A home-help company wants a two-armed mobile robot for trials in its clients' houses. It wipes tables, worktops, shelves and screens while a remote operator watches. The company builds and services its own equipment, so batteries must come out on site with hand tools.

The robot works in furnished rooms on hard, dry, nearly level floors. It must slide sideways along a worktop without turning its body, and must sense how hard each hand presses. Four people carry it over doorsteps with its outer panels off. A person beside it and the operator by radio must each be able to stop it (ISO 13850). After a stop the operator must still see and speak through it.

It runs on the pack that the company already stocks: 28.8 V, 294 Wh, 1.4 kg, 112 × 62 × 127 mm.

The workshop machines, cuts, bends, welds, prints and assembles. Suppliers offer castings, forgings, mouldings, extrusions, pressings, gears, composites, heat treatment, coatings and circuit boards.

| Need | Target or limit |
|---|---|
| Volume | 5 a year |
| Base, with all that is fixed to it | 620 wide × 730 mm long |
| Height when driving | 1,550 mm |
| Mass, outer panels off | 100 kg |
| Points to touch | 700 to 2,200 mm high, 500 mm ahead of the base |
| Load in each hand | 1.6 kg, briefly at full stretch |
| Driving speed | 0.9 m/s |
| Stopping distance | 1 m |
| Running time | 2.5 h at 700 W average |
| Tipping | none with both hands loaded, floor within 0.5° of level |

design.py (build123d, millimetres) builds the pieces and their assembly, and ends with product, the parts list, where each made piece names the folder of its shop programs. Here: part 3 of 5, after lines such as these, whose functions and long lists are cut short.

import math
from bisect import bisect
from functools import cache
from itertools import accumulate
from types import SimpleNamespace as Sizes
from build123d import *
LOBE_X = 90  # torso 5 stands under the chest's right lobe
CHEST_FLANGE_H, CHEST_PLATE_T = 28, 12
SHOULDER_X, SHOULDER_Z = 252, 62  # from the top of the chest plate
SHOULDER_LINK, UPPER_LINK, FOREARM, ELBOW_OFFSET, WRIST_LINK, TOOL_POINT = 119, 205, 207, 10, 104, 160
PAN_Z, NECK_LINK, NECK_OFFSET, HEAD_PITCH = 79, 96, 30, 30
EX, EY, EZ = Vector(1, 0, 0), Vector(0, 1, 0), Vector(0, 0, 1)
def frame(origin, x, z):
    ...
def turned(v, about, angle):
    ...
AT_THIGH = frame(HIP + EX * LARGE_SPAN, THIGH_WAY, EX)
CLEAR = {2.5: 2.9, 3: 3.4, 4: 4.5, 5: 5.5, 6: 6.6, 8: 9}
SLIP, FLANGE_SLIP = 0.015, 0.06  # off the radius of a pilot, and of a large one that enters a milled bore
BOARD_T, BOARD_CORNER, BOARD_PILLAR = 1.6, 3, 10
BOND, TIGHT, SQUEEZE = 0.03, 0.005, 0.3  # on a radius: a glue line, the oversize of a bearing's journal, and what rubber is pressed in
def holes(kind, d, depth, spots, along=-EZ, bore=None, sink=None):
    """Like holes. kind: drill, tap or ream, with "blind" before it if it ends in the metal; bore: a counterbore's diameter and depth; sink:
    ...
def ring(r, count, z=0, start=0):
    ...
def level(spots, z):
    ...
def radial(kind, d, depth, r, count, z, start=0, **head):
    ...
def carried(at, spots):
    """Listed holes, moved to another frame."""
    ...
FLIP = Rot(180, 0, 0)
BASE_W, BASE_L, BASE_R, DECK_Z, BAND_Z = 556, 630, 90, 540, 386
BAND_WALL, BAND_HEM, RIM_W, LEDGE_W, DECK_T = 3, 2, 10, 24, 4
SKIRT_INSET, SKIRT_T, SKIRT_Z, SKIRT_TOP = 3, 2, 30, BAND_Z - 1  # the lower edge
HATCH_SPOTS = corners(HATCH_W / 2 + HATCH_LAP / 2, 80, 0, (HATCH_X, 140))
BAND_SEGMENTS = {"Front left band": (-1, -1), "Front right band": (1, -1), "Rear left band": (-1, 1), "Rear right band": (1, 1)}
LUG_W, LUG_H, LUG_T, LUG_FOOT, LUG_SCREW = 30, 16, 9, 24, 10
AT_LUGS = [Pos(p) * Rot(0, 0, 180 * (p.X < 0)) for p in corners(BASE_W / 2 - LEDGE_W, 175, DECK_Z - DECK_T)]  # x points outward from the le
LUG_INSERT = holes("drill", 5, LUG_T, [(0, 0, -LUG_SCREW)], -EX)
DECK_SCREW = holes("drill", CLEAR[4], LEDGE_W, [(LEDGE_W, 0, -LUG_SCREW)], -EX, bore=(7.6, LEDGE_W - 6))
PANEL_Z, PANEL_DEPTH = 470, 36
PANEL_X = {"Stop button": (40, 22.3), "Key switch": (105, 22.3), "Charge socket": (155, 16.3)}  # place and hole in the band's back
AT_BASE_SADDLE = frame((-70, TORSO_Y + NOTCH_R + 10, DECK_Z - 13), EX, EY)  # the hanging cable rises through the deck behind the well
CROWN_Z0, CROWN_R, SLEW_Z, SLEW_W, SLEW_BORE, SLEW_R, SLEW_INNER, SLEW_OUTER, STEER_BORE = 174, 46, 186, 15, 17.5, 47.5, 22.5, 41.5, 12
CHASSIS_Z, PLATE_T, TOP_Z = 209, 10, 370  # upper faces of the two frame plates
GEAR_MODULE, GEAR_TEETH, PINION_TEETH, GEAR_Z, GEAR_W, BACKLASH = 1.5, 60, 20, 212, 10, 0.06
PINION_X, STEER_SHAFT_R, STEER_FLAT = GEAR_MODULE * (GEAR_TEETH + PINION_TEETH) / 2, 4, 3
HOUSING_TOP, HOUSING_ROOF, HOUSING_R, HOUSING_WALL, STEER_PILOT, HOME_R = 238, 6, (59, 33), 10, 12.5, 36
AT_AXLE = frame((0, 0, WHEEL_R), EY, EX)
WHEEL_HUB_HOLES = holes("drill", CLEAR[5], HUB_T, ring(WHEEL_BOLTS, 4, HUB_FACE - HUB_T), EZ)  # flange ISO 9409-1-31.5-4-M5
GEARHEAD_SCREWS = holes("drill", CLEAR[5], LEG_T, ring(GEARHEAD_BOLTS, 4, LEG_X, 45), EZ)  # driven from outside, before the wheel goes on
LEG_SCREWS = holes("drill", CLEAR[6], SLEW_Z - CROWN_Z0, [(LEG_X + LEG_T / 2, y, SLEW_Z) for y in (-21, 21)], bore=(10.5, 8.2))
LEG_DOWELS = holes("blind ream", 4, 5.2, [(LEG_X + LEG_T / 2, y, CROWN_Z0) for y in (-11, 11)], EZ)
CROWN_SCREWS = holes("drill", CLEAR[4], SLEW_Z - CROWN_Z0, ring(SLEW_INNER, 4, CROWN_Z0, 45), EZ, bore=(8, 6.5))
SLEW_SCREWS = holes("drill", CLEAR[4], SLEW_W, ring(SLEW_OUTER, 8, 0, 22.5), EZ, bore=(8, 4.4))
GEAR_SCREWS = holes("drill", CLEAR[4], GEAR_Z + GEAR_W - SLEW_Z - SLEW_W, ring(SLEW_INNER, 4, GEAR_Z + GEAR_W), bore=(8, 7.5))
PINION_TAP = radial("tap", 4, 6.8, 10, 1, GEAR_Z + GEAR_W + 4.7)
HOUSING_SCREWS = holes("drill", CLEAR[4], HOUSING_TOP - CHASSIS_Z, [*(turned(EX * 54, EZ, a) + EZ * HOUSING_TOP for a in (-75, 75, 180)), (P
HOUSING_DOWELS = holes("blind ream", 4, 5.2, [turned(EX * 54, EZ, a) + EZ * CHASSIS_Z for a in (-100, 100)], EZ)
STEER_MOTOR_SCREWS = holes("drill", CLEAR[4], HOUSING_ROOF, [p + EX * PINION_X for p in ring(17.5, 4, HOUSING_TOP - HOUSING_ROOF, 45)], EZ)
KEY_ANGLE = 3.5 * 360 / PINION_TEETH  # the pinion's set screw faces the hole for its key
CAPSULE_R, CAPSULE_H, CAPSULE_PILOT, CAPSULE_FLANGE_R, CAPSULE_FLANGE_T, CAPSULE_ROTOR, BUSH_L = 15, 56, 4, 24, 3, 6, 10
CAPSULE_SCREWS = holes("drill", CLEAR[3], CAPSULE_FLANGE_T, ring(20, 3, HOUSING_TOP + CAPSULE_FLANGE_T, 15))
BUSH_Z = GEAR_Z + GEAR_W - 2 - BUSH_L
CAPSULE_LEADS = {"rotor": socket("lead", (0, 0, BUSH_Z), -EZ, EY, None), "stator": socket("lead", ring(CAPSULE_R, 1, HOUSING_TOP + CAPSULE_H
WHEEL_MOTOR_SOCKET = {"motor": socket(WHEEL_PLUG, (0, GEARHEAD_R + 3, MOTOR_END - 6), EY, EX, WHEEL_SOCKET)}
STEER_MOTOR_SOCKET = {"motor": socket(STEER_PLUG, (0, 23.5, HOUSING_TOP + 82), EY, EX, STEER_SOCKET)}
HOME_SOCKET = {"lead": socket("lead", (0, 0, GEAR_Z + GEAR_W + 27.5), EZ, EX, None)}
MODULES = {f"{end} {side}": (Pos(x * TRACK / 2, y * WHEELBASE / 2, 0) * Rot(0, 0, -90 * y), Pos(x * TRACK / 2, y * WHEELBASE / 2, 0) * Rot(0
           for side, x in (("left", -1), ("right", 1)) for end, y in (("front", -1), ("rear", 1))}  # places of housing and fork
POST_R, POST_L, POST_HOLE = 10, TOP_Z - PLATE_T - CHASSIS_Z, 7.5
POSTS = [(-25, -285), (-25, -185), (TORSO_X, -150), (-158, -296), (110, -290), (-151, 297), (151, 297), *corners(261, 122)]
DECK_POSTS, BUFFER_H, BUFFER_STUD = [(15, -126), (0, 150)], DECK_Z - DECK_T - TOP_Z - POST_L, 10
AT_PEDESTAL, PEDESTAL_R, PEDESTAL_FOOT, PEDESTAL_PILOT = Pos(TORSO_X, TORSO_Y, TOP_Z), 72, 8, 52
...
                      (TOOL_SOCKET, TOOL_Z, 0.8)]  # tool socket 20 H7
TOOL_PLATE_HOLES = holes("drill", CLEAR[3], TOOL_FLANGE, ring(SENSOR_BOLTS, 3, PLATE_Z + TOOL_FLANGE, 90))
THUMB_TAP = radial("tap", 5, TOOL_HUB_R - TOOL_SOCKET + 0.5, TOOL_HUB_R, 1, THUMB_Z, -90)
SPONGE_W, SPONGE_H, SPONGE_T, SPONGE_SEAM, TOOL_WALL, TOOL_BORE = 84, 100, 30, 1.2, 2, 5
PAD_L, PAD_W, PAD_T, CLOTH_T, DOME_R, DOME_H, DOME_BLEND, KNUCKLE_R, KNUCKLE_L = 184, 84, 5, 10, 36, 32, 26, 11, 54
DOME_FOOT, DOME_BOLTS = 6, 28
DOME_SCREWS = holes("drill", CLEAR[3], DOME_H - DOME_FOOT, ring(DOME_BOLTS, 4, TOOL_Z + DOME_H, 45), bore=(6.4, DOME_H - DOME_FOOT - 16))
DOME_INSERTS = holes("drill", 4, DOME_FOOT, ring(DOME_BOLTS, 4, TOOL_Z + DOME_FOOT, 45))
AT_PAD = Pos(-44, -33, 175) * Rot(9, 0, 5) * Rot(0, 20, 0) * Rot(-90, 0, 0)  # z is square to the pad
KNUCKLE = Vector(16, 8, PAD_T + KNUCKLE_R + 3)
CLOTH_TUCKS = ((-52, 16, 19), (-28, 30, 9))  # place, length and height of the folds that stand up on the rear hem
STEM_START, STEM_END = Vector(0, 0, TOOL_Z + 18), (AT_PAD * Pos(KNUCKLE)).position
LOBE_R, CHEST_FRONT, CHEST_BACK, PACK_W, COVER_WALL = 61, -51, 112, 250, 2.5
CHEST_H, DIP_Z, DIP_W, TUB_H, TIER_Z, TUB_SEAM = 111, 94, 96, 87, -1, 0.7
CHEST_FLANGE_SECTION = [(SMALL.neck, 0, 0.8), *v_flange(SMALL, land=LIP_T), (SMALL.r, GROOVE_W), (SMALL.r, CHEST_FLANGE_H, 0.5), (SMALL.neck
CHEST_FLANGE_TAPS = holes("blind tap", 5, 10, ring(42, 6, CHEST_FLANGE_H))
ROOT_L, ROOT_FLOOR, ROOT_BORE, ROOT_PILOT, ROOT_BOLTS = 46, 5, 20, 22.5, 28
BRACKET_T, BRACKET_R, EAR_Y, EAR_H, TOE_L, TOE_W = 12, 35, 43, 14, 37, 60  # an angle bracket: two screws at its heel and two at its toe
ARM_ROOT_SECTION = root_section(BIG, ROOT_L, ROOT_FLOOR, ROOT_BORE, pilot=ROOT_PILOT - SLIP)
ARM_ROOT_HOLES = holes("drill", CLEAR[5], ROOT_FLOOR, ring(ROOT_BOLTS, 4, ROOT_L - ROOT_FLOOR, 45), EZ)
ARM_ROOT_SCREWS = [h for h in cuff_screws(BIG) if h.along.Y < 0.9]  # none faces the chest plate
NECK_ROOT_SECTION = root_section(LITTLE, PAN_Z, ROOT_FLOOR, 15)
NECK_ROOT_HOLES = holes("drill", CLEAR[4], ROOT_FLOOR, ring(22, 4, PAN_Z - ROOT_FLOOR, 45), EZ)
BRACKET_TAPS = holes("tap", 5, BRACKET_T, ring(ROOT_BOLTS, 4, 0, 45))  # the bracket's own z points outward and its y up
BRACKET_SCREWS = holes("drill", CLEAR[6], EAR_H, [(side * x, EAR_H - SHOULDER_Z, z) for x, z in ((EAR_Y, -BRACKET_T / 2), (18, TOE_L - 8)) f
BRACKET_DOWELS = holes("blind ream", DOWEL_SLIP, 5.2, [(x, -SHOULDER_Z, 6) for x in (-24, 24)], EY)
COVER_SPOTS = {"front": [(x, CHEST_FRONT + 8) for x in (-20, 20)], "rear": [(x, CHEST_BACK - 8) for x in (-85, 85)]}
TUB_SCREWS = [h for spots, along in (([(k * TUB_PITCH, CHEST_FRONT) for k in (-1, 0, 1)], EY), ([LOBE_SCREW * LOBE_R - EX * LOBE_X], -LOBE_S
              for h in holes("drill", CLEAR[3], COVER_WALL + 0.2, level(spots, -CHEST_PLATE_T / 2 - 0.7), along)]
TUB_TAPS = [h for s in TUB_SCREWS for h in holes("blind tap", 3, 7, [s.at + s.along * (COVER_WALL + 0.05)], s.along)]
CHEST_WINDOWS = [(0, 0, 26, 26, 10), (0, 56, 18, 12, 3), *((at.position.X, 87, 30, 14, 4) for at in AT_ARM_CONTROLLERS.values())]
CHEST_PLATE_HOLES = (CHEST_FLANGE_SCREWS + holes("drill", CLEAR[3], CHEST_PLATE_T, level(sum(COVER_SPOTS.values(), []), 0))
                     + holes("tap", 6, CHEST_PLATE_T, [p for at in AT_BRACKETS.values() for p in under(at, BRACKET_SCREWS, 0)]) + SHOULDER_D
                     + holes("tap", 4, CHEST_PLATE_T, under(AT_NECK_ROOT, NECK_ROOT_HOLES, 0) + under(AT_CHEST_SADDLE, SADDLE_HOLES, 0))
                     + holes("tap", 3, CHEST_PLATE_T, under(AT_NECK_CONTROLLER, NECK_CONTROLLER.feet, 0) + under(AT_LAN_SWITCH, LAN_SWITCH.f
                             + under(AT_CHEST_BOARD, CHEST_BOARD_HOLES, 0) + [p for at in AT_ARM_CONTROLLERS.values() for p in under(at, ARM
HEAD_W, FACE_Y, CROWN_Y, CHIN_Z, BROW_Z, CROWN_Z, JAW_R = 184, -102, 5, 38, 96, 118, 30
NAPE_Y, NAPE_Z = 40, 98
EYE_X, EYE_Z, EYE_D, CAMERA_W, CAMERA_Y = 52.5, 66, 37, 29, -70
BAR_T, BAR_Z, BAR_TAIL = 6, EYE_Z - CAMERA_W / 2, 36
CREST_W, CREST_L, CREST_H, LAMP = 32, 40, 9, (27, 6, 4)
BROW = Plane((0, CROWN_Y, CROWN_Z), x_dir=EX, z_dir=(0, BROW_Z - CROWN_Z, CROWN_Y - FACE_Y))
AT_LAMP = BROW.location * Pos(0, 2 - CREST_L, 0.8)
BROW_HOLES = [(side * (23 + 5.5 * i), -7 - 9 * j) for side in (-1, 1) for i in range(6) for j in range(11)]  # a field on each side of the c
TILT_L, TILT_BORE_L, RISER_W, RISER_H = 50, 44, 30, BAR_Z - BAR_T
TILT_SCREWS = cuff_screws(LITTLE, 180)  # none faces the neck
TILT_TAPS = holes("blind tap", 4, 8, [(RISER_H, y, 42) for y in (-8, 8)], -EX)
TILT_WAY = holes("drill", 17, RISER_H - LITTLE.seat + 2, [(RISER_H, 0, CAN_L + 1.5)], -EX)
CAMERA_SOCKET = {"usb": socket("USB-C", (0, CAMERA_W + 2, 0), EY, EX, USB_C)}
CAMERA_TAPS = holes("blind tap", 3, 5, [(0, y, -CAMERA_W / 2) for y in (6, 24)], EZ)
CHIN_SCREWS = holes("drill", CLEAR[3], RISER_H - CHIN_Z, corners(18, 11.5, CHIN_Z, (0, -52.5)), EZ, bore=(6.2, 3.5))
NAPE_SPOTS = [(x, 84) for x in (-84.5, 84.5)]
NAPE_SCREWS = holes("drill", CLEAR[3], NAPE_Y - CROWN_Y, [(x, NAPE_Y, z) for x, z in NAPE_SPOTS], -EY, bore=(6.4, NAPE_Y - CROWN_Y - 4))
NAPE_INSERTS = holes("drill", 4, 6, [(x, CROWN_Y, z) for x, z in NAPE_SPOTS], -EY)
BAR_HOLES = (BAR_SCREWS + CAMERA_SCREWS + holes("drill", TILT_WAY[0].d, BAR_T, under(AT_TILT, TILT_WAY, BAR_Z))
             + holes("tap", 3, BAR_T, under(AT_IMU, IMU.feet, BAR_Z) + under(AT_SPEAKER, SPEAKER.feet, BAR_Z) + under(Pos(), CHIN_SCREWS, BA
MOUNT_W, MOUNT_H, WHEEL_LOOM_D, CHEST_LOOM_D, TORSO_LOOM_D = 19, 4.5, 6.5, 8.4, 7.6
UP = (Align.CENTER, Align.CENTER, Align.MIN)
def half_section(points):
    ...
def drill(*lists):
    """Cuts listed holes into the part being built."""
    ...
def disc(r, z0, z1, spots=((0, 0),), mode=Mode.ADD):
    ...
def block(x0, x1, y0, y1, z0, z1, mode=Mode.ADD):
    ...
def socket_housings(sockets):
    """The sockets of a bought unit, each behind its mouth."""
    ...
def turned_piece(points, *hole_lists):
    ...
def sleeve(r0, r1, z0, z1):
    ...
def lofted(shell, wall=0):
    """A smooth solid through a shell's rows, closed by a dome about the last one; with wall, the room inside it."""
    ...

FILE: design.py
def make_clamp_half(s):
    with BuildPart() as half:
        revolve(half_section(clamp_section(s)), Axis.Z)
        split(bisect_by=Plane.XZ.offset(-CLAMP_GAP), keep=Keep.BOTTOM)
        drill(clamp_tap(s), clamp_screw(s), KEEPER_TAPS * (s is SMALL))
    return half.part


def make_clamp_keeper():
    r = SMALL.r + CLAMP_PROUD
    with BuildPart() as keeper:
        revolve(half_section(sleeve(r, r + KEEPER_T, -CLAMP_W / 2, CLAMP_W / 2)), Axis.Z)
        block(0, 2 * r, -KEEPER_W / 2, KEEPER_W / 2, -CLAMP_W, CLAMP_W, Mode.INTERSECT)
        drill(KEEPER_SCREWS)
    return keeper.part


def make_circular_spline(s):
    return turned_piece([(s.cup + 0.3, SPLINE_Z), (s.spline, SPLINE_Z, 0.8), (s.spline, s.spline_top, 0.8), (s.cup + 0.3, s.spline_top)], holes("drill", CLEAR[s.spline_screw[0]], s.spline_w, spline_ring(s, s.spline_top)))


def make_flexspline(s):
    z = s.boss_z
    return turned_piece([(s.boss_bore, z, 0.5), (s.boss, z), (s.boss, z + 0.5), (s.cup, z + 0.5, 3), (s.cup, s.spline_top), (s.cup - 1, s.spline_top), (s.cup - 1, z + 1.5, 2.5), (s.boss, z + 1.5), (s.boss, s.washer_z),
                         (s.boss_bore, s.washer_z, 0.5)], boss_holes(s, s.washer_z, s.boss_h))


def wave_screws(s):
    return holes("drill", CLEAR[3], 4, ring(WAVE_SCREW_R, 4, s.spline_top - 6), EZ)


def make_wave_generator(s):
    z, hub = s.spline_top, SHAFT_NOSE + 1.7
    return turned_piece([(hub, SPLINE_Z), (s.cup - 1.1, SPLINE_Z, 0.5), (s.cup - 1.1, z - 0.3), (hub, z - 0.3), (hub, z + 4), (SHAFT_NOSE + SLIP, z + 4, 0.3), (SHAFT_NOSE + SLIP, z - 2), (SHAFT_BORE, z - 2),
                         (SHAFT_BORE, z - 6), (hub, z - 6)], wave_screws(s))


def make_outer_ring(bore, outside, width):
    """A rolling bearing's outer ring with its track, by diameters."""
    r, pitch, mid, ball = outside / 2, (bore + outside) / 4, width / 2, min(1.8, 0.15 * (outside - bore))
    land, edge = pitch + ball / 2, ball / 4.5
    return turned_piece([(land, 0), (r, 0, edge), (r, width, edge), (land, width), (land, mid + ball / 2 + 0.05), (pitch + ball + 0.05, mid), (land, mid - ball / 2 - 0.05)])


def make_inner_ring(bore, outside, width):
    """The inner ring; its row of balls or rollers is one ridge."""
    r, pitch, mid, ball = bore / 2, (bore + outside) / 4, width / 2, min(1.8, 0.15 * (outside - bore))
    land, edge = pitch - ball / 2, ball / 4.5
    return turned_piece([(r, 0, edge), (land, 0), (land, mid - ball), (pitch, mid - ball), (pitch + ball, mid), (pitch, mid + ball), (land, mid + ball), (land, width), (r, width, edge)])


def make_grease_seal(s):
    z, lip, rim = ROLLER_Z + ROLLER_W + 0.6, s.roller + 2.5 - SQUEEZE, s.roller + 5.5 + SQUEEZE / 2
    return turned_piece([(s.roller + 3.5, z), (rim, z, 0.4), (rim, z + 4), (s.roller + 3.5, z + 4), (lip, z + 2.3), (lip, z + 1.7)])


def make_hub_bush():
    """Keeps the twisting wires off the edges of hub and spacer."""
    r, top = TUBE_R - 0.1, TUBE_Z - 0.7
    return turned_piece([(TUBE_BORE, top), (TUBE_BORE, -PILOT_H - 2, 1.5), (r + 3, -PILOT_H - 2), (r + 3, -PILOT_H), (r, -PILOT_H), (r, top)])


def make_mouth_bush():
    """Screws onto the cable tube, clamps the output encoder's ring, and rounds the mouth where the wires bend out."""
    with BuildPart() as bush:
        revolve(half_section(MOUTH_SECTION), Axis.Z)
        fillet(bush.edges().group_by(Axis.Z)[-1].sort_by(SortBy.LENGTH)[0], MOUTH_BLEND)
        for side in (-1, 1):
            block(*sorted((side * MOUTH_FLATS / 2, side * MOUTH_FLATS)), -MOUTH_R, MOUTH_R, MOUTH_TOP - MOUTH_FLAT_H, MOUTH_TOP, Mode.SUBTRACT)
    return bush.part


def make_encoder_hub():
    return turned_piece(ENCODER_HUB_SECTION, ENCODER_HUB_TAP)

def make_wave_spring():
    """One turn with three waves; it loads the rotor's bearings with 100 N."""
    rise, steps = WAVE_H + 2 * WAVE_SET - WAVE_T, 24
    with BuildPart() as spring:
        for k in range(steps + 1):
            with BuildSketch(Plane.XZ.rotated((0, 0, 356 * k / steps))):
                with Locations((REAR_SEAT - 0.2 - WAVE_W / 2, WAVE_H / 2 + rise / 2 * math.sin(6 * math.pi * k / steps))):
                    Rectangle(WAVE_W, WAVE_T)
        loft()
    return spring.part


def make_lead_bush():
    return turned_piece([(*p, 0.4) for p in sleeve(LEAD_BORE / 2, (LEAD_HOLE + SQUEEZE) / 2, BELL_Z, BRAKE_Z)])


def make_stator(s):
    with BuildPart() as stator:
        revolve(half_section(sleeve(s.air_gap, s.stator, s.stack_z, s.stack_z + s.stack)), Axis.Z)
        chamfer(stator.edges().filter_by(GeomType.CIRCLE).group_by(SortBy.RADIUS)[-1], 0.4)
        revolve(half_section([(*p, 1) for p in sleeve(s.air_gap + 1.2, s.stator - 2.2, s.stack_z - WINDING_H, s.stack_z + s.stack + WINDING_H)]), Axis.Z)  # end windings
        with Locations(*[(0, 0, z) for z in (s.stack_z - WINDING_H, s.stack_z + s.stack + WINDING_H)]), PolarLocations(s.lead_r, 18, 10):
            Box(s.stator - s.air_gap, 1, 1.5 * WINDING_H, mode=Mode.SUBTRACT)  # between the coils
    return stator.part


def make_rotor(s):
    with BuildPart() as rotor:
        revolve(half_section([(*p, 0.4) for p in sleeve(s.rotor, s.air_gap - 0.6, s.stack_z - 1, s.stack_z + s.stack + 1)]), Axis.Z)
        with Locations((0, 0, s.stack_z - 1)), PolarLocations(s.air_gap - 0.6, 20):
            Box(5, 0.5, s.stack + 2, align=UP, mode=Mode.SUBTRACT)  # between the magnets
    return rotor.part


def make_brake_body():
    return turned_piece([(r, BRAKE_Z + z) for r, z in ((BRAKE_BORE, 0), (31, 0), (31, BRAKE_FLANGE), (23, BRAKE_FLANGE), (23, BRAKE_H), (BRAKE_BORE, BRAKE_H), (BRAKE_BORE, 4.1), (21.5, 4.1), (21.5, 1.9),
                                                       (BRAKE_BORE, 1.9))], BRAKE_HOLES, BRAKE_WAY)


def brake_drive(play=0):
    """Four flats, on which the disc slides along its hub."""
    with BuildSketch(Plane.XY.offset(BRAKE_Z)) as outline:
        Circle(BRAKE_HUB_R + play)
        Rectangle(BRAKE_HUB_FLATS + 2 * play, BRAKE_HUB_FLATS + 2 * play, mode=Mode.INTERSECT)
    return outline.sketch


def make_brake_hub():
    with BuildPart() as hub:
        extrude(brake_drive(), BRAKE_HUB_L)
        disc(SHAFT_TAIL, BRAKE_Z, BRAKE_Z + BRAKE_HUB_L, mode=Mode.SUBTRACT)
        block(SHAFT_FLAT + BOND, SHAFT_TAIL + 1, -5, 5, FLAT_Z, BRAKE_Z + BRAKE_HUB_L)  # stops on the end of the shaft's flat
    return hub.part


def make_brake_disc():
    with BuildPart() as brake:
        disc(21, BRAKE_Z + 2, BRAKE_Z + 4)
        extrude(brake_drive(BRAKE_PLAY), BRAKE_HUB_L, mode=Mode.SUBTRACT)
    return brake.part


def make_encoder_ring(radii):
    return turned_piece(sleeve(*radii, ENCODER_Z, ENCODER_Z + ENCODER_T))


def make_ring_drive():
    with BuildPart() as unit:
        revolve(half_section(sleeve(10, 32, DRIVE_Z, DRIVE_Z + BOARD_T)), Axis.Z)
        block(-28, -12, -14, 14, DRIVE_Z + BOARD_T, DRIVE_Z + 9)  # power stage
        block(-3, 3, -21, -11, DRIVE_Z - 1, DRIVE_Z)  # readers of the two encoder rings
        socket_housings(RING_DRIVE_SOCKETS)
        drill(RING_DRIVE_HOLES)
    return unit.part


def tube_section(link, wall=0):
    """Radius and distance along a link's tube."""
    (r0, r1), last = link.heads[0][0].tube, link.heads[-1][0].tube
    if link.elbow:
        return [(r0 - wall, 0), (r0 - wall, link.length - (FLANGE_T if wall else GROOVE_W))]
    return [(r0 - wall, 0), (r1 - wall, TAPER_L)] + [(last[1] - wall, link.length - TAPER_L)] * (last[0] > last[1]) + [(last[0] - wall, link.length)]


def link_body(link, wall=0):
    """Tube and drums; with wall, the room in them."""
    points = tube_section(link, wall)
    with BuildPart() as body:
        add(turned_piece([(0, 0), *points, (0, points[-1][1])]).moved(frame((0, 0, link.offset), EZ, EX)))
        for head, at in link.heads:
            drum = Solid.make_cylinder(head.size.r - wall, CAP_SEAT + 20, Plane.XY.offset(FLANGE_T if wall else GROOVE_W))
            add((drum.fillet(3, [drum.edges().sort_by(Axis.Z)[0]]) if wall else drum).moved(at))
        if link is THIGH_LINK and not wall:
            with Locations(AT_THIGH_SADDLE * FLIP):
                Cylinder(THIGH_BOSS_R, THIGH_BOSS_H, align=UP)
    return body.part


def link_blank(link, stock=0):
    """The hollow link without its flanges; stock is left on the caps' seats."""
    with BuildPart() as room:
        add(link_body(link, LINK_WALL))
        for head, at in link.heads:
            with Locations(at * AT_CAP * Pos(50, 0, -LINK_WALL)):
                Box(300, 160, 100, align=UP, mode=Mode.SUBTRACT)  # leaves a lip under the cap's seat
    with BuildPart() as blank:
        add(link_body(link))
        add(room.part, mode=Mode.SUBTRACT)
        for head, at in link.heads:
            add(Solid.extrude(Face(egg_wire(head, 0, link.lip)), EZ * 10).moved(at * AT_CAP * Pos(0, 0, -LINK_WALL - 0.5)), mode=Mode.SUBTRACT)
            if link is not UPPER_ELBOW:
                with Locations(at * at_pad(head) * Pos(0, 0, -4)):
                    Box(21, 21, 4, align=UP)
            with Locations(*[at * AT_CAP * Pos(x, y, -BOSS_L) for x, y in cap_spots(head)]):
                Cylinder(6.5, BOSS_L + 4, align=UP)
            with Locations(at * AT_CAP * Pos(50, 0, stock)):
                Box(300, 160, 100, align=UP, mode=Mode.SUBTRACT)
    return blank.part


def make_torso_link(link):
    """A356, solution treated, quenched and aged to T6 before it is milled."""
    with BuildPart() as casting:
        add(link_blank(link))
        for s, at in link.flanges:
            add(turned_piece([(0, 0), *v_flange(s, land=LIP_T), (0, GROOVE_W)], flange_dowels(s, slip=True)).moved(at))
            add(turned_piece(flange_bore(s)).moved(at), mode=Mode.SUBTRACT)
        for head, at in link.heads:
            drill(carried(at * AT_CAP, cap_taps(head)))
        if link is UPPER_ELBOW:
            drill(ELBOW_PLUG)
        if link is THIGH_LINK:
            drill(carried(AT_THIGH_SADDLE, THIGH_SADDLE_TAPS))
    return casting.part


def egg_wire(head, height, inset):
    half = egg(head, height, inset)
    return Wire([Edge.make_spline([Vector(x, side * y, height) for x, y in half], [EY * side * half[1][1], EY * -side * half[-2][1]], parameters=list(range(13)), scale=False) for side in (1, -1)])


def make_cap(head):
    edge = ((9, 0.3), (18, 0.8), (25, 1.4), (29.5, 2.4), (32, 4), (CAP_H, 6.5))  # height and inset
    with BuildPart() as room:
        add(Solid.make_loft([egg_wire(head, -1, CAP_WALL + 0.3), egg_wire(head, CAP_H - CAP_WALL - 1, CAP_WALL + 2.4)]))
        disc(5.5, -2, CAP_H, cap_spots(head), Mode.SUBTRACT)
        for x, y in cap_spots(head):
            block(x - 5.2, x + 5.2, min(y, 1.5 * y), max(y, 1.5 * y), -2, CAP_H, Mode.SUBTRACT)  # rib from the boss to the wall
    with BuildPart() as cap:
        rim = egg_wire(head, 0, 0).moved(Pos(0, 0, CAP_LAND))
        add(Solid.make_loft([rim, *(egg_wire(head, *row) for row in edge)]))
        extrude(cap.faces().sort_by(Axis.Z)[0], CAP_LAND, dir=-EZ)
        add(Solid.make_loft([egg_wire(head, CAP_H - 1, 16), egg_wire(head, CAP_H + 1, 13)]), mode=Mode.SUBTRACT)  # sunk panel
        add(room.part, mode=Mode.SUBTRACT)
        with BuildSketch(Plane.XY.offset(CAP_FLOOR)):
            with Locations([(x, y + math.copysign(10, y)) for x, y in cap_spots(head)]):
                SlotCenterToCenter(20, CAP_NOTCH, rotation=90)
        extrude(amount=CAP_H, mode=Mode.SUBTRACT)
        drill(cap_screws(head))
    return cap.part


def ring_room(a):
    """Radius of the room in which a joint ring turns."""
    return a.seat + CUFF_WALL + RING_T + RING_ROOM


def cuffs(shell):
    return (shell.roll, AT_ROLL), (shell.bend, at_cup(shell))


def cuff_bore(shell, a, stock=0):
    """The actuator's seat, which takes the link's bending, and the ledge that it stops on."""
    bore, ledge, top = a.seat + shell.play - stock, a.seat - CUFF_LEDGE, CUFF_L + shell.wall
    mouth = [(bore, -1)] if stock else [(bore + CUFF_LEAD, -1), (bore + CUFF_LEAD, CUFF_GAP), (bore, CUFF_GAP + CUFF_LEAD)]
    return turned_piece([(0, -1), *mouth, (bore, SEAT_L - stock), (ledge, SEAT_L - stock), (ledge, top), (0, top)])


def shell_room(shell):
    with BuildPart() as room:
        add(lofted(shell, shell.wall))
        with Locations(at_cup(shell) * Pos(0, 0, -30)):
            Cylinder(ring_room(shell.bend) + shell.wall, 30 + CUFF_L + shell.wall, align=UP, mode=Mode.SUBTRACT)
        split(bisect_by=Plane.YZ.offset(CUFF_L + shell.wall))
    return room.part


def shell_body(shell, stock=0):
    """The link before it is hollowed; as cast, with stock, its cuffs are longer and undrilled."""
    with BuildPart() as body:
        add(lofted(shell))
        with Locations(at_cup(shell) * Pos(0, 0, -30)):
            Cylinder(ring_room(shell.bend), 30 + CUFF_L, align=UP, mode=Mode.SUBTRACT)
        for a, at in cuffs(shell):
            add(turned_piece(sleeve(0, a.seat + CUFF_WALL, CUFF_GAP - stock, CUFF_L), *[cuff_screws(a)] * (not stock)).moved(at))
    return body.part


def make_shell(shell):
    with BuildPart() as part:
        add(shell_body(shell))
        for a, at in cuffs(shell):
            add(cuff_bore(shell, a).moved(at), mode=Mode.SUBTRACT)
        add(shell_room(shell), mode=Mode.SUBTRACT)
    return part.part


def actuator_taps(a):
    return radial("tap", 3, 6.5, a.seat, a.taps, CUFF_SCREW_Z, 180 / a.taps)


def make_actuator_half(a, output):
    middle = [(0, -8), (a.can - 6, -8), (a.can - 6, 0.05)] if output else [(0, 8.05), (a.can - 5.97, 8.05), (a.can - 5.97, 0.05)]
    with BuildPart() as half:
        revolve(half_section([*middle, (a.seat, 0.05, 0.4), (a.seat, SEAT_L, 0.5), (a.can, SEAT_L), (a.can, CAN_L, 2), (0, CAN_L)]), Axis.Z)
        socket_housings(FLAT_SOCKET)
        drill(actuator_taps(a))
    return half.part


def make_joint_ring(a):
    """Split ring that springs onto one cuff, lies between the shoulders of two links and hides both rows of screws."""
    grip, free = a.seat + CUFF_WALL - RING_GRIP, a.seat + CUFF_WALL + 0.8
    with BuildPart() as band:
        revolve(half_section([(free, -RING_W / 2), (free + RING_T, -RING_W / 2, 0.6), (free + RING_T, -2), (free + RING_T + 0.6, -1), (free + RING_T + 0.6, 1), (grip + RING_T, 3.5), (grip + RING_T, RING_W / 2, 0.4),
                              (grip, RING_W / 2), (grip, 3), (free + 0.6, 0.5), (free + 0.6, -0.5), (free, -1.5)]), Axis.Z)
        block(0, 2 * free, -0.3, 0.3, -RING_W, RING_W, Mode.SUBTRACT)
    return band.part


def make_neck_ring():
    """Covers the neck's cuff alone; the tilt bracket's screws show."""
    grip = LITTLE.seat + CUFF_WALL - RING_GRIP
    with BuildPart() as band:
        revolve(half_section([(*p, 0.4) for p in sleeve(grip, grip + RING_T, CUFF_GAP, RING_W / 2)]), Axis.Z)
        block(0, 2 * grip, -0.3, 0.3, 0, RING_W, Mode.SUBTRACT)
    return band.part


def make_wrist_adapter():
    return turned_piece(ADAPTER_SECTION, cuff_screws(LITTLE), ADAPTER_HOLES)


def make_force_sensor():
    with BuildPart() as sensor:
        disc(SENSOR_R, ADAPTER_L, PLATE_Z)
        disc(14 - SLIP, ADAPTER_L - 3, ADAPTER_L)
        disc(TOOL_SOCKET - SLIP, PLATE_Z, PLATE_Z + 2)
        socket_housings(SENSOR_SOCKET)
        drill(SENSOR_TAPS)
    return sensor.part


def make_tool_plate():
    return turned_piece(TOOL_PLATE_SECTION, TOOL_PLATE_HOLES, THUMB_TAP)


def tool_shank():
    """Spigot with a sunk flat for the thumb screw."""
    revolve(half_section([(0, TOOL_Z - 16), (TOOL_SOCKET - CUFF_PLAY, TOOL_Z - 16, 1), (TOOL_SOCKET - CUFF_PLAY, TOOL_Z), (0, TOOL_Z)]), Axis.Z)
    disc(TOOL_BORE, TOOL_Z - 16, TOOL_Z + 5, mode=Mode.SUBTRACT)
    block(-TOOL_SOCKET, TOOL_SOCKET, -TOOL_SOCKET, -TOOL_FLAT, THUMB_Z - 3.5, THUMB_Z + 3.5, Mode.SUBTRACT)


def make_sponge_holder():
    back, bore, rim = TOOL_POINT - SPONGE_T, TOOL_NECK - TOOL_WALL, DOME_R - TOOL_WALL
    with BuildPart() as holder:
        revolve(half_section([(0, TOOL_Z), (TOOL_NECK, TOOL_Z), (TOOL_NECK, back - 9), (22, back - 3), (bore, back - 3), (bore, TOOL_Z + 5, 3), (0, TOOL_Z + 5)]), Axis.Z)  # a tube from spigot to plate
        revolve(half_section([(bore, TOOL_Z + 14), (rim, TOOL_Z + 10, 2), (rim, TOOL_Z), (DOME_R, TOOL_Z, 1), (DOME_R, TOOL_Z + 12, 3), (bore, TOOL_Z + 16)]), Axis.Z)  # collar to pull it by
        tool_shank()
        with BuildSketch(Plane.XY.offset(back)):
            RectangleRounded(SPONGE_W, SPONGE_H, 6)
        extrude(amount=-3)
    return holder.part


def make_sponge():
    with BuildPart() as sponge:
        with BuildSketch(Plane.XY.offset(TOOL_POINT)):
            RectangleRounded(SPONGE_W, SPONGE_H, 6)
        extrude(amount=-SPONGE_T)
        fillet(sponge.edges().group_by(Axis.Z)[-1], 4)
        with BuildSketch(Plane.XY.offset(TOOL_POINT)):  # the seam round its scouring face
            RectangleRounded(SPONGE_W - 5, SPONGE_H - 5, 4)
            offset(amount=-SPONGE_SEAM, mode=Mode.SUBTRACT)
        extrude(amount=-SPONGE_SEAM, mode=Mode.SUBTRACT)
    return sponge.part


def wiper_stem(play=0):
    """From inside the dome into the pad's knuckle."""
    return Solid.make_cylinder(8 + play, (STEM_END - STEM_START).length, Plane(STEM_START, z_dir=STEM_END - STEM_START))


def make_wiper_base():
    with BuildPart() as base:
        disc(DOME_R, TOOL_Z, TOOL_Z + DOME_FOOT)
        chamfer(base.edges().filter_by(GeomType.CIRCLE), 0.6)
        tool_shank()
        drill(DOME_INSERTS)
    return base.part


def make_wiper_holder():
    with BuildPart() as room:
        disc(DOME_R - TOOL_WALL, TOOL_Z, TOOL_Z + DOME_H - TOOL_WALL)
        fillet(room.edges().sort_by(Axis.Z)[-1], DOME_BLEND - TOOL_WALL)
        disc(TOOL_NECK, TOOL_Z, TOOL_Z + DOME_H, mode=Mode.SUBTRACT)  # leaves a post under the stem
        disc(5, TOOL_Z, TOOL_Z + DOME_H, [h.at for h in DOME_SCREWS], Mode.SUBTRACT)
    with BuildPart() as holder:
        disc(DOME_R, TOOL_Z, TOOL_Z + DOME_H)
        fillet(holder.edges().sort_by(Axis.Z)[-1], DOME_BLEND)
        add(room.part, mode=Mode.SUBTRACT)
        split(bisect_by=Plane.XY.offset(TOOL_Z + DOME_FOOT))
        drill(DOME_SCREWS)
        add(wiper_stem())
    return holder.part


def make_wiper_plate():
    with BuildPart() as plate:
        with Locations(KNUCKLE):
            Cylinder(KNUCKLE_R, KNUCKLE_L, rotation=(0, 90, 0))
        fillet(plate.edges().filter_by(GeomType.CIRCLE), 5)
        add(turned_piece(sleeve(KNUCKLE_R - 1.2, KNUCKLE_R + 1, -13, -11.5)).moved(frame(KNUCKLE, EY, EX)), mode=Mode.SUBTRACT)
        block(KNUCKLE.X - 20, KNUCKLE.X + 20, KNUCKLE.Y - 6, KNUCKLE.Y + 6, PAD_T, KNUCKLE.Z - 7.5)
        with BuildSketch():
            RectangleRounded(PAD_L, PAD_W, 14)
        with BuildSketch(Plane.XY.offset(PAD_T)):
            RectangleRounded(PAD_L - 8, PAD_W - 8, 10)
        loft()
        add(wiper_stem(CUFF_PLAY).moved(AT_PAD.inverse()), mode=Mode.SUBTRACT)
    return plate.part


def make_wiping_cloth():
    """A padded bonnet whose hem and end pockets wrap over the plate."""
    with BuildPart() as cloth:
        with BuildSketch(Plane.XY.offset(-CLOTH_T)):
            RectangleRounded(PAD_L + 8, PAD_W + 8, 18)
        extrude(amount=CLOTH_T + PAD_T + 1.5)
        fillet(cloth.edges().filter_by(Plane.XY), 5)
        with BuildSketch():
            RectangleRounded(PAD_L, PAD_W, 14)
        extrude(amount=PAD_T, mode=Mode.SUBTRACT)
        with BuildSketch(Plane((-18, 0, PAD_T))):
            RectangleRounded(PAD_L - 50, PAD_W - 12, 12)
        extrude(amount=2, mode=Mode.SUBTRACT)
        for x, length, height in CLOTH_TUCKS:
            with BuildSketch(Plane((x, PAD_W / 2 - 3, PAD_T + 0.5))):
                SlotOverall(length, 5)
            with BuildSketch(Plane((x - length / 3, PAD_W / 2 - 3, PAD_T + height))):
                SlotOverall(8, 2)
            loft()
    return cloth.part


def make_thumb_screw():
    return turned_piece([(0, -THUMB_L), (2.5, -THUMB_L, 0.5), (2.5, 0), (4.5, 0), (4.5, 4), (7.5, 4, 0.5), (7.5, 10, 1), (0, 10)])


# ================================================================ chest
def chest_plan(inset=0, z=0):
    with BuildSketch(Plane.XY.offset(z)) as plan:
        with Locations((-LOBE_X, 0), (LOBE_X, 0)):
            Circle(LOBE_R - inset)
        with Locations((0, CHEST_FRONT + inset)):
            Rectangle(2 * LOBE_X, 80, align=(Align.CENTER, Align.MIN))
        with Locations((0, CHEST_BACK - inset)):
            RectangleRounded(PACK_W - 2 * inset, CHEST_BACK, 30 - inset, align=(Align.CENTER, Align.MAX))
        fillet([v for v in plan.vertices() if abs(v.Y - CHEST_FRONT - inset) < 0.01 or 30 < v.Y < LOBE_R], 14 + inset)
    return plan.sketch


def chest_plate_outline():
    with BuildSketch(Plane.XY.offset(-CHEST_PLATE_T)) as outline:
        add(chest_plan(COVER_WALL + 0.05))
        for x, y, w, l, r in CHEST_WINDOWS:
            with Locations((x, y)):
                RectangleRounded(w, l, r, mode=Mode.SUBTRACT)
    return outline.sketch


def make_chest_plate():
    with BuildPart() as plate:
        extrude(chest_plate_outline(), CHEST_PLATE_T)
        drill(CHEST_PLATE_HOLES, TUB_TAPS)
    return plate.part


def make_chest_flange():
    return turned_piece(CHEST_FLANGE_SECTION, CHEST_FLANGE_TAPS, flange_dowels(SMALL, slip=True))


def bracket_outline():
    foot, ear, waist = EAR_Y + 7, EAR_H - SHOULDER_Z, BRACKET_R - 3
    with BuildSketch() as outline:
        with BuildLine():
            Polyline((-BRACKET_R, 0), (-waist, ear), (-foot, ear), (-foot, -SHOULDER_Z), (foot, -SHOULDER_Z), (foot, ear), (waist, ear), (BRACKET_R, 0))
            ThreePointArc((BRACKET_R, 0), (0, BRACKET_R), (-BRACKET_R, 0))
        make_face()
        fillet([v for v in outline.vertices() if abs(abs(v.X) - waist) < 0.01], 5.5)
    return outline.sketch


def make_shoulder_bracket():
    with BuildPart() as bracket:
        extrude(bracket_outline(), BRACKET_T, dir=-EZ)
        block(-TOE_W / 2, TOE_W / 2, -SHOULDER_Z, EAR_H - SHOULDER_Z, 0, TOE_L)
        drill(holes("drill", 2 * ROOT_PILOT, BRACKET_T, [(0, 0, 0)], sink=2 * ROOT_PILOT + 1), BRACKET_TAPS, BRACKET_SCREWS, BRACKET_DOWELS)
    return bracket.part


def make_arm_root():
    return turned_piece(ARM_ROOT_SECTION, ARM_ROOT_SCREWS, ARM_ROOT_HOLES)


def make_neck_root():
    return turned_piece(NECK_ROOT_SECTION, cuff_screws(LITTLE), NECK_ROOT_HOLES)


@cache
def chest_body(inset):
    with BuildPart() as body:
        extrude(chest_plan(inset, TIER_Z - inset), CHEST_H - TIER_Z)
        fillet(body.edges().group_by(Axis.Z)[-1], 4 - inset)
        with BuildSketch(Plane.XZ) as dip:
            half, low = DIP_W / 2 + inset / 2, DIP_Z - inset
            Polygon((-half, low), (half, low), (half + 16, low + 30), (-half - 16, low + 30), align=None)
            fillet(dip.vertices().group_by(Axis.Y)[0], 8 + inset)
        extrude(amount=2 * CHEST_BACK, both=True, mode=Mode.SUBTRACT)
    return body.part


def cover_inserts(half):
    return holes("drill", 4, 6, level(COVER_SPOTS[half], 0), EZ)


def make_chest_cover(half):
    side = -1 if half == "front" else 1
    with BuildPart() as cover:
        add(chest_body(0))
        add(chest_body(COVER_WALL - 0.2), mode=Mode.SUBTRACT)
        block(-PACK_W, PACK_W, *sorted((0.1 * side, PACK_W * side)), -10, CHEST_H + 1, Mode.INTERSECT)
        for out in (-1, 1):
            with Locations(frame((out * LOBE_X, 0, SHOULDER_Z), EY, EX * out)):
                Cylinder(BIG.skin + 3, 2 * LOBE_R, align=UP, mode=Mode.SUBTRACT)
        disc(LITTLE.skin + 3.5, PAN_Z, CHEST_H, mode=Mode.SUBTRACT)
        block(-8, 8, 0, 92, PAN_Z, CHEST_H, Mode.SUBTRACT)  # the head's cables pass here
        for x, y in COVER_SPOTS[half]:
            block(x - 5, x + 5, *sorted((y - 5 * side, y + 6 * side)), 0, 10)
        drill(cover_inserts(half))
    return cover.part


def make_chest_tub():
    def clear_of_torso(grow):
        disc(SMALL.r + 6 + grow, -TUB_H, 0, [(LOBE_X, 0)], Mode.SUBTRACT)
        block(LOBE_X - 36 - grow, 2 * LOBE_X, -2 * LOBE_R, 49 + grow, -TUB_H, 0, Mode.SUBTRACT)

    with BuildPart() as room:
        extrude(chest_plan(COVER_WALL, COVER_WALL - TUB_H), TUB_H - COVER_WALL)
        clear_of_torso(COVER_WALL)
        extrude(chest_plan(COVER_WALL, -CHEST_PLATE_T - 0.3), CHEST_PLATE_T + 0.3)
    with BuildPart() as tub:
        extrude(chest_plan(0, -TUB_H), TUB_H + TIER_Z - 0.2)
        fillet(tub.edges().group_by(Axis.Z)[0], 3)
        with BuildSketch(Plane.XY.offset(-CHEST_PLATE_T - 1)):  # the seam under its rim
            add(chest_plan(-1))
            add(chest_plan(TUB_SEAM), mode=Mode.SUBTRACT)
        extrude(amount=-1, mode=Mode.SUBTRACT)
        clear_of_torso(0)
        add(room.part, mode=Mode.SUBTRACT)
        block(-HOSE_R - 4, HOSE_R + 4, CHEST_BACK - 5, CHEST_BACK, -CHEST_PLATE_T - 2 * HOSE_R - 6, 0, Mode.SUBTRACT)
        drill(TUB_SCREWS)
    return tub.part


# ================================================================ head
def tilt_outline():
    r = LITTLE.seat + CUFF_WALL
    touch = turned(EX * r, EZ, math.degrees(math.atan2(RISER_W / 2, RISER_H) + math.acos(r / math.hypot(RISER_W / 2, RISER_H))))
    with BuildSketch(Plane.XY.offset(CUFF_L)) as outline:
        with BuildLine():
            Polyline((touch.X, -touch.Y), (RISER_H, -RISER_W / 2), (RISER_H, RISER_W / 2), touch)
            ThreePointArc(touch, (-r, 0), (touch.X, -touch.Y))
        make_face()
    return outline.sketch


def make_tilt_bracket():
    with BuildPart() as bracket:
        extrude(tilt_outline(), TILT_L - CUFF_L, dir=EZ)
        disc(LITTLE.seat + CUFF_WALL, CUFF_GAP, CUFF_L)
        drill(holes("drill", 2 * (LITTLE.seat + SLIP), TILT_BORE_L, [(0, 0, CUFF_GAP)], EZ, sink=2 * LITTLE.seat + 0.6))
        drill(TILT_SCREWS, TILT_TAPS, TILT_WAY)
    return bracket.part


def bar_outline():
    with BuildSketch(Plane.XY.offset(RISER_H)) as outline:
        half, back = EYE_X + CAMERA_W / 2, CAMERA_Y + 32
        Polygon((-half, CAMERA_Y), (half, CAMERA_Y), (half, back), (45, back), (45, 24), (12, 24), (12, BAR_TAIL), (-12, BAR_TAIL), (-12, 24), (-24, 24), (-24, back), (-half, back), align=None)
        fillet(outline.vertices(), 4)
    return outline.sketch


def make_camera_bar():
    with BuildPart() as bar:
        extrude(bar_outline(), BAR_T)
        drill(BAR_HOLES)
    return bar.part


def make_camera():
    with BuildPart() as camera:
        block(-CAMERA_W / 2, CAMERA_W / 2, 0, CAMERA_W + 1, -CAMERA_W / 2, CAMERA_W / 2)
        socket_housings(CAMERA_SOCKET)
        drill(CAMERA_TAPS, holes("drill", 25.4, 4, [(0, 0, 0)], EY))  # C mount
    return camera.part


def make_lens():
    front, r = CAMERA_Y - FACE_Y, EYE_D / 2 - 0.5
    with BuildPart() as lens:
        revolve(half_section([(0, -3.5), (12.7, -3.5), (12.7, 0), (14, 0), (14, 12), (r, 16), (r, front + 0.5, 0.5), (14, front + 0.5), (14, front - 1), (0, front - 1)]), Axis.Z)
        with BuildSketch(Plane.XZ):
            with BuildLine():
                Polyline((0, front + 3), (0, front - 1), (13, front - 1))
                TangentArc((0, front + 3), (13, front - 1), tangent=(1, 0))
            make_face()
        revolve(axis=Axis.Z)
    return lens.part


def make_status_lamp():
    with BuildPart() as lamp:
        Box(*LAMP, align=UP)
    return lamp.part


def head_section(y, top, inset):
    half, low, top, jaw = HEAD_W / 2 - inset, CHIN_Z + inset, top - inset, JAW_R - inset
    with BuildSketch(Plane.XZ.offset(-y)) as outline:
        with BuildLine():
            Polyline((-half, top - 3), (-half, low), (half, low), (half, top - 3))
            ThreePointArc((half, top - 3), (0, top), (-half, top - 3))
        make_face()
        fillet(outline.vertices().group_by(Axis.Y)[-1], 5 - inset)
        fillet(outline.vertices().group_by(Axis.Y)[0], jaw)
    return outline.sketch


def riser_slot():
    block(NECK_OFFSET - TILT_L - 1, NECK_OFFSET - CUFF_L + 1, -21, 21, CHIN_Z - 1, RISER_H, Mode.SUBTRACT)

def make_head_shell():
    with BuildPart() as shell:
        loft([head_section(FACE_Y, BROW_Z, 0), head_section(CROWN_Y, CROWN_Z, 0)])
        fillet(shell.edges().group_by(Axis.Y)[0], 3)
        with BuildSketch(BROW.offset(-2)):
            with Locations((0, -CREST_L / 2 - 1)):
                RectangleRounded(CREST_W, CREST_L, 2)
        extrude(amount=CREST_H + 2)
        fillet(shell.faces().sort_by(Axis(BROW.origin, BROW.z_dir))[-1].edges(), 1.5)
        loft([head_section(FACE_Y + COVER_WALL, BROW_Z, COVER_WALL), head_section(CROWN_Y, CROWN_Z, COVER_WALL)], mode=Mode.SUBTRACT)
        with Locations(AT_LAMP):
            Box(LAMP[0] + 0.2, LAMP[1] + 0.2, LAMP[2] + 0.2, align=UP, mode=Mode.SUBTRACT)
            with Locations((0, 17, -6)):
                Box(20, 28, 11.5, align=UP, mode=Mode.SUBTRACT)  # way for the lamp's lead
        disc(5.5, CHIN_Z + 1, RISER_H, [h.at for h in CHIN_SCREWS])
        for x, z in NAPE_SPOTS:
            block(x - 5.5, x + 5.5, CROWN_Y - 10, CROWN_Y, z - 5.5, z + 5.5)
        riser_slot()
        drill(holes("drill", EYE_D, 4, [(x, FACE_Y, EYE_Z) for x in (-EYE_X, EYE_X)], EY), CHIN_SCREWS, NAPE_INSERTS)
        with BuildSketch(BROW.offset(1)):
            with Locations(BROW_HOLES):
                Circle(0.9)
        extrude(amount=-7, mode=Mode.SUBTRACT)
    return shell.part


def make_head_back():
    with BuildPart() as back:
        loft([head_section(CROWN_Y, CROWN_Z, 0), head_section(NAPE_Y, NAPE_Z, 0)])
        fillet(back.edges().group_by(Axis.Y)[-1], 3)
        loft([head_section(CROWN_Y, CROWN_Z, COVER_WALL), head_section(NAPE_Y - COVER_WALL, NAPE_Z, COVER_WALL)], mode=Mode.SUBTRACT)
        for x, z in NAPE_SPOTS:
            block(x - 5.5, x + 5.5, CROWN_Y, NAPE_Y - 1.5, z - 5.5, z + 5.5)
        riser_slot()
        block(-18, 18, CROWN_Y, NAPE_Y, CHIN_Z - 1, EYE_Z + 12, Mode.SUBTRACT)  # way for the cables
        drill(NAPE_SCREWS)
    return back.part


# ================================================================ what holds the wiring
def make_tie_mount():
    with BuildPart() as pad:
        Box(MOUNT_W, MOUNT_W, 1.5, align=UP)
        Box(8, 8, MOUNT_H, align=UP)
        block(-2.2, 2.2, -4, 4, 1.5, MOUNT_H - 1.3, Mode.SUBTRACT)
    return pad.part


def make_coupling_bush():
    return turned_piece([(*p, 0.8) for p in sleeve(CAPSULE_ROTOR - SQUEEZE, STEER_BORE + SQUEEZE, BUSH_Z, BUSH_Z + BUSH_L)])


# ================================================================ where each copy goes, on which body, and in what order
PLACES, BODIES, WHERE, SOCKETS = {}, {"base": []}, {}, {}
JOINS, JOINTS, COUPLES, DRIVES, TOOLS, ORDER = [], [], [], [], [], []


def put(piece, body, at):
    PLACES.setdefault(piece, []).append(at)
    name = f"{piece}-{len(PLACES[piece])}"
    BODIES.setdefault(body, []).append(name)
    WHERE[name] = at
    return name


def point(at, p=(0, 0, 0)):
    return [round(v, 3) for v in (at * Pos(Vector(p))).position]


def way(at, v=EZ):
    return [round(c, 6) for c in (at * Pos(Vector(v))).position - at.position]


def step(steps, copies, side, travel):
    steps.append({"put": list(copies), "from": list(side), "travel": travel})
    return list(copies)


def fit(steps, piece, body, at, side=EZ, travel=40, **joins):
    """Puts one copy in its place, from a side given in its own frame; joins name what it is glued, pressed or clamped to."""
    name = put(piece, body, at)
    step(steps, [name], way(at, side), travel)
    JOINS.extend([name, other, how] for how, other in joins.items())
    return name


def fasten(steps, piece, body, at, spots, lift=0):
    """A screw, dowel or insert in each hole, lift above its mouth or counterbore; those that go in the same way share a step."""
    sides = {}
    for h in spots:
        seat = h.at + h.along * ((h.bore[1] if h.bore else 0) - lift)
        sides.setdefault(tuple(way(at, -h.along)), []).append(put(piece, body, at * Plane(seat, z_dir=-h.along).location))
    return [name for side, names in sides.items() for name in step(steps, names, side, float(piece.rpartition("x")[2]) + 6)]


def mount(steps, name, own_steps, side, travel):
    """Builds a group on the bench and brings it in."""
    steps.append({"group": name, "steps": own_steps})
    step(steps, ["@" + name], side, travel)


def hinge(name, on, moves, at, limits=None, axis=EZ):
    JOINTS.append({"name": name, "type": "hinge", "on": on, "moves": moves, "at": point(at), "axis": way(at, axis), **({"range": list(limits)} if limits else {})})


def drive(joint, by, unit, brake=False):
    DRIVES.append({"joint": joint, "by": list(by), "rated": unit.rated, "peak": unit.peak, "speed": unit.speed, "brake": brake})


def dowel(steps, piece, body, at, spots, tight_in):
    """Presses a dowel to half its length into each hole."""
    pins = fasten(steps, piece, body, at, spots, -float(piece.rpartition("x")[2]) / 2)
    JOINS.extend([pin, tight_in, "press"] for pin in pins)


def fit_box(steps, piece, body, at, unit, length=8, side=EZ, travel=40):
    name = fit(steps, piece, body, at, side, travel)
    fasten(steps, f"Screw M{unit.screw}x{length}", body, at, unit.feet)
    SOCKETS[name] = unit.sockets
    return name


def fit_board(steps, piece, body, at, spots):
    for h in spots:
        fit(steps, "Pillar 10", body, at * Pos(h.at.X, h.at.Y, -BOARD_PILLAR), travel=12)
    name = fit(steps, piece, body, at)
    fasten(steps, "Screw M3x6", body, at, spots)
    return name


def place_wheel_module(name, at, at_fork):
    fork, wheel, spur, axle, at_pinion = name + " fork", name + " wheel", name + " pinion", at_fork * AT_AXLE, at * Pos(PINION_X, 0, 0)
    step(ORDER, [put("Slewing outer ring", "base", at * Pos(0, 0, SLEW_Z)), put("Slewing inner ring", fork, at_fork * Pos(0, 0, SLEW_Z))], -EZ, 20)
    fasten(ORDER, "Screw M4x16", "base", at * Pos(0, 0, SLEW_Z), SLEW_SCREWS)
    steps = []
    crown = fit(steps, "Fork crown", fork, at_fork)
    dowel(steps, "Dowel 4x10", fork, at_fork, LEG_DOWELS, crown)
    fit(steps, "Fork leg", fork, axle, -EY)
    fasten(steps, "Screw M6x16", fork, at_fork, LEG_SCREWS)
    mount(ORDER, fork, steps, -EZ, 20)
    fasten(ORDER, "Screw M4x12", fork, at_fork, CROWN_SCREWS)
    motor, flange = step(ORDER, [put("Wheel gearmotor", fork, axle), put("Wheel gearmotor flange", wheel, axle)], way(axle), 95)
    fasten(ORDER, "Screw M5x20", fork, axle, GEARHEAD_SCREWS)
    steps = []
    hub = fit(steps, "Wheel hub", wheel, axle)
    tyre = fit(steps, "Tyre", wheel, axle, travel=45, glue=hub)  # stretched over a lip and bonded to the rim
    mount(ORDER, wheel, steps, way(axle, -EZ), 80)
    fasten(ORDER, "Screw M5x12", wheel, axle, WHEEL_HUB_HOLES)
    gear = fit(ORDER, "Steering gear", fork, at_fork)
    fasten(ORDER, "Screw M4x20", fork, at_fork, GEAR_SCREWS)
    steps, meshed = [], at_pinion * Rot(0, 0, KEY_ANGLE)
    housing = fit(steps, "Steering housing", "base", at)
    steer, shaft = step(steps, [put("Steering gearmotor", "base", at_pinion), put("Steering gearmotor shaft", spur, meshed)], EZ, 35)
    fasten(steps, "Screw M4x12", "base", at, STEER_MOTOR_SCREWS)
    pinion = fit(steps, "Steering pinion", spur, meshed, -EZ, glue=shaft)  # retaining compound backs up the set screw on the flat
    fit(steps, "Set screw M4x6", spur, meshed * frame((STEER_FLAT + 6, 0, PINION_TAP[0].at.Z), EY, EX))
    home = fit(steps, "Home switch", "base", at * Pos(0, -HOME_R, 0), glue=housing)
    dowel(steps, "Dowel 4x10", "base", at, HOUSING_DOWELS, housing)
    mount(ORDER, name + " steering", steps, EZ, 30)
    fasten(ORDER, "Screw M4x35", "base", at, HOUSING_SCREWS)
    steps = []
    capsule, rotor = step(steps, [put("Slip ring", "base", at), put("Slip ring rotor", fork, at_fork)], EZ, 40)
    JOINS.append([fit(steps, "Coupling bush", fork, at_fork, -EZ, 20, press=rotor), gear, "press"])
    mount(ORDER, name + " slip ring", steps, EZ, 40)
    fasten(ORDER, "Screw M3x8", "base", at, CAPSULE_SCREWS)
    hinge(name + " steer", "base", fork, at * Pos(0, 0, SLEW_Z), (-180, 180))
    hinge(wheel, fork, wheel, Pos(axle.position), axis=EX)
    hinge(spur, "base", spur, at_pinion * Pos(0, 0, HOUSING_TOP))
    COUPLES.append({"follows": spur, "drive": name + " steer", "ratio": -GEAR_TEETH / PINION_TEETH, "between": [pinion, gear]})
    drive(name + " steer", (steer, shaft), Sizes(rated=14, peak=28, speed=180))
    drive(wheel, (motor, flange), Sizes(rated=9, peak=25, speed=920), brake=True)
    SOCKETS.update({motor: WHEEL_MOTOR_SOCKET, steer: STEER_MOTOR_SOCKET, home: HOME_SOCKET, capsule: CAPSULE_LEADS, rotor: CAPSULE_LEADS})
    return Sizes(name=name, at=at, at_fork=at_fork, motor=motor, steer=steer, home=home, tyre=tyre, capsule=capsule, rotor=rotor)


def place_base():
    here = Pos()
    fit(ORDER, "Chassis plate", "base", here)
    for p in level(POSTS, CHASSIS_Z):
        fit(ORDER, "Post", "base", Pos(p))
        fasten(ORDER, "Screw M6x20", "base", here, holes("drill", 6, 0, [p - EZ * PLATE_T], EZ))
    modules = [place_wheel_module(name, *places) for name, places in MODULES.items()]
    for at, outward in zip(AT_TRAYS.values(), (-EX, EX)):
        tray = fit(ORDER, "Battery tray", "base", at, -EZ, 20)
        fasten(ORDER, "Screw M5x10", "base", at, TRAY_HOLES)
        packs = [fit(ORDER, "Battery", "base", at * Pos(0, k * PACK[1], PACK_Z), outward, 140, rests=tray) for k in (-1, 0, 1)]
        strap = put("Battery strap", "base", at)
        ORDER.append({"put": [strap], "in_place": "tied"})
        JOINS.extend([strap, held, "tie"] for held in (tray, *packs))
        SOCKETS.update(dict.fromkeys(packs, PACK_SOCKET))
    fit_box(ORDER, "Computer", "base", AT_COMPUTER, COMPUTER, 10, travel=160)
    steps = []
    fit(steps, "Top plate", "base", here)
    for m in modules:
        m.drive = fit_box(steps, "Wheel drive", "base", m.at * AT_WHEEL_DRIVE, WHEEL_DRIVE)
    for p in level(DECK_POSTS, TOP_Z):
        fit(steps, "Post", "base", Pos(p))
        fasten(steps, "Screw M6x20", "base", here, holes("drill", 6, 0, [p - EZ * PLATE_T], EZ))
        fit(steps, "Deck buffer", "base", Pos(p + EZ * POST_L))
    mount(ORDER, "top plate", steps, EZ, 60)
    fasten(ORDER, "Screw M6x20", "base", here, holes("drill", 6, 0, level(POSTS, TOP_Z)))
    fit_board(ORDER, "Power board", "base", AT_POWER_BOARD, POWER_BOARD_HOLES)
    for name, (at, unit) in TOP_UNITS.items():
        fit_box(ORDER, name, "base", at, unit)
    fit(ORDER, "Pedestal", "base", AT_PEDESTAL)
    fasten(ORDER, "Screw M6x16", "base", AT_PEDESTAL, PEDESTAL_HOLES)
    return modules


def cover_base():
    """Rear skirt and band go on once torso 1 is clamped to the pedestal."""
    here, steps = Pos(), []
    skirt = fit(steps, "Rear skirt", "base", here)
    for p in level(HATCH_SPOTS, SKIRT_T):
        fit(steps, "Clinch nut M4", "base", AT_HATCH * Pos(p), travel=10, press=skirt)
    for at in AT_FANS:
        fit(steps, "Fan", "base", at)
        fasten(steps, "Button screw M4x8", "base", at, holes("drill", 4, 0, FAN_HOLES, EZ))
        fit(steps, "Fan guard", "base", at)
        fasten(steps, "Button screw M4x8", "base", at, holes("drill", 4, 0, level(FAN_HOLES, SKIRT_T + FAN_T + GUARD_T)))
    mount(ORDER, "rear skirt", steps, EY, 330)
    fasten(ORDER, "Button screw M4x8", "base", here, SKIRT_SCREWS)
    steps = []
    segments = {corner: fit(steps, name, "base", here, Vector(*corner).normalized()) for name, corner in BAND_SEGMENTS.items()}
    JOINS.extend([segments[a], segments[-a[1], a[0]], "glue"] for a in segments)
    liner = fit(steps, "Notch liner", "base", here, EZ, 100, glue=segments[-1, -1])
    JOINS.append([liner, segments[1, -1], "glue"])
    JOINS.extend([insert, segments[1, -1], "press"] for insert in fasten(steps, "Insert M4x6", "base", AT_BASE_SADDLE, SADDLE_INSERTS))
    JOINS.extend([insert, segments[-1, 1], "press"] for insert in fasten(steps, "Insert M3x4", "base", AT_ROUTER, ROUTER_INSERTS))
    fit_box(steps, "Router", "base", AT_ROUTER, ROUTER, 6)
    for name, (x, d) in PANEL_X.items():
        at = frame((x, BASE_L / 2, PANEL_Z), EX, EY)
        fit(steps, name, "base", at, travel=45)
        fit(steps, f"Panel nut M{int(d)}", "base", at, -EZ)
    mount(ORDER, "band", steps, EZ, 120)
    fasten(ORDER, "Screw M4x12", "base", here, BAND_SCREWS)


def close_base():
    """Each of these comes off again by itself."""
    fit(ORDER, "Front skirt", "base", Rot(0, 0, 180), EY, 330)
    fasten(ORDER, "Button screw M4x8", "base", Rot(0, 0, 180), SKIRT_SCREWS)
    for side in (-1, 1):
        at = frame((side * FRAME_W / 2, 0, 0), EY * side, EX * side)
        fit(ORDER, "Side door", "base", at)
        fasten(ORDER, "Button screw M4x8", "base", at, DOOR_SCREWS)
    fit(ORDER, "Rear hatch", "base", AT_HATCH, -EZ)
    fasten(ORDER, "Button screw M4x8", "base", AT_HATCH, holes("drill", 4, 0, level(HATCH_SPOTS, -SKIRT_T), EZ))
    for body, at in (("thigh", AT_THIGH * AT_THIGH_SADDLE), ("base", AT_BASE_SADDLE)):
        fit(ORDER, "Cable saddle", body, at)
        fasten(ORDER, "Screw M4x16", body, at, SADDLE_HOLES)
    ORDER[-2:] = [{"put": s["put"], "path": [[0, s["travel"], 0], [0, 0, 35], [0, BASE_L, 0]]} for s in ORDER[-2:]]  # the base's saddle and its screws come in over the open band
    steps = []
    deck = fit(steps, "Deck", "base", Pos())
    for at in AT_LUGS:
        lug = fit(steps, "Deck lug", "base", at, -EZ, glue=deck)
        JOINS.extend([insert, lug, "press"] for insert in fasten(steps, "Insert M4x6", "base", at, LUG_INSERT))
    ORDER.extend([{"group": "deck", "steps": steps}, {"put": ["@deck"], "path": [[0, 0, LUG_H + DECK_T + 5], [0, BASE_L, 0]]}])
    for at in AT_LUGS:
        fasten(ORDER, "Screw M4x12", "base", at, DECK_SCREW)


WHEELS = place_base()
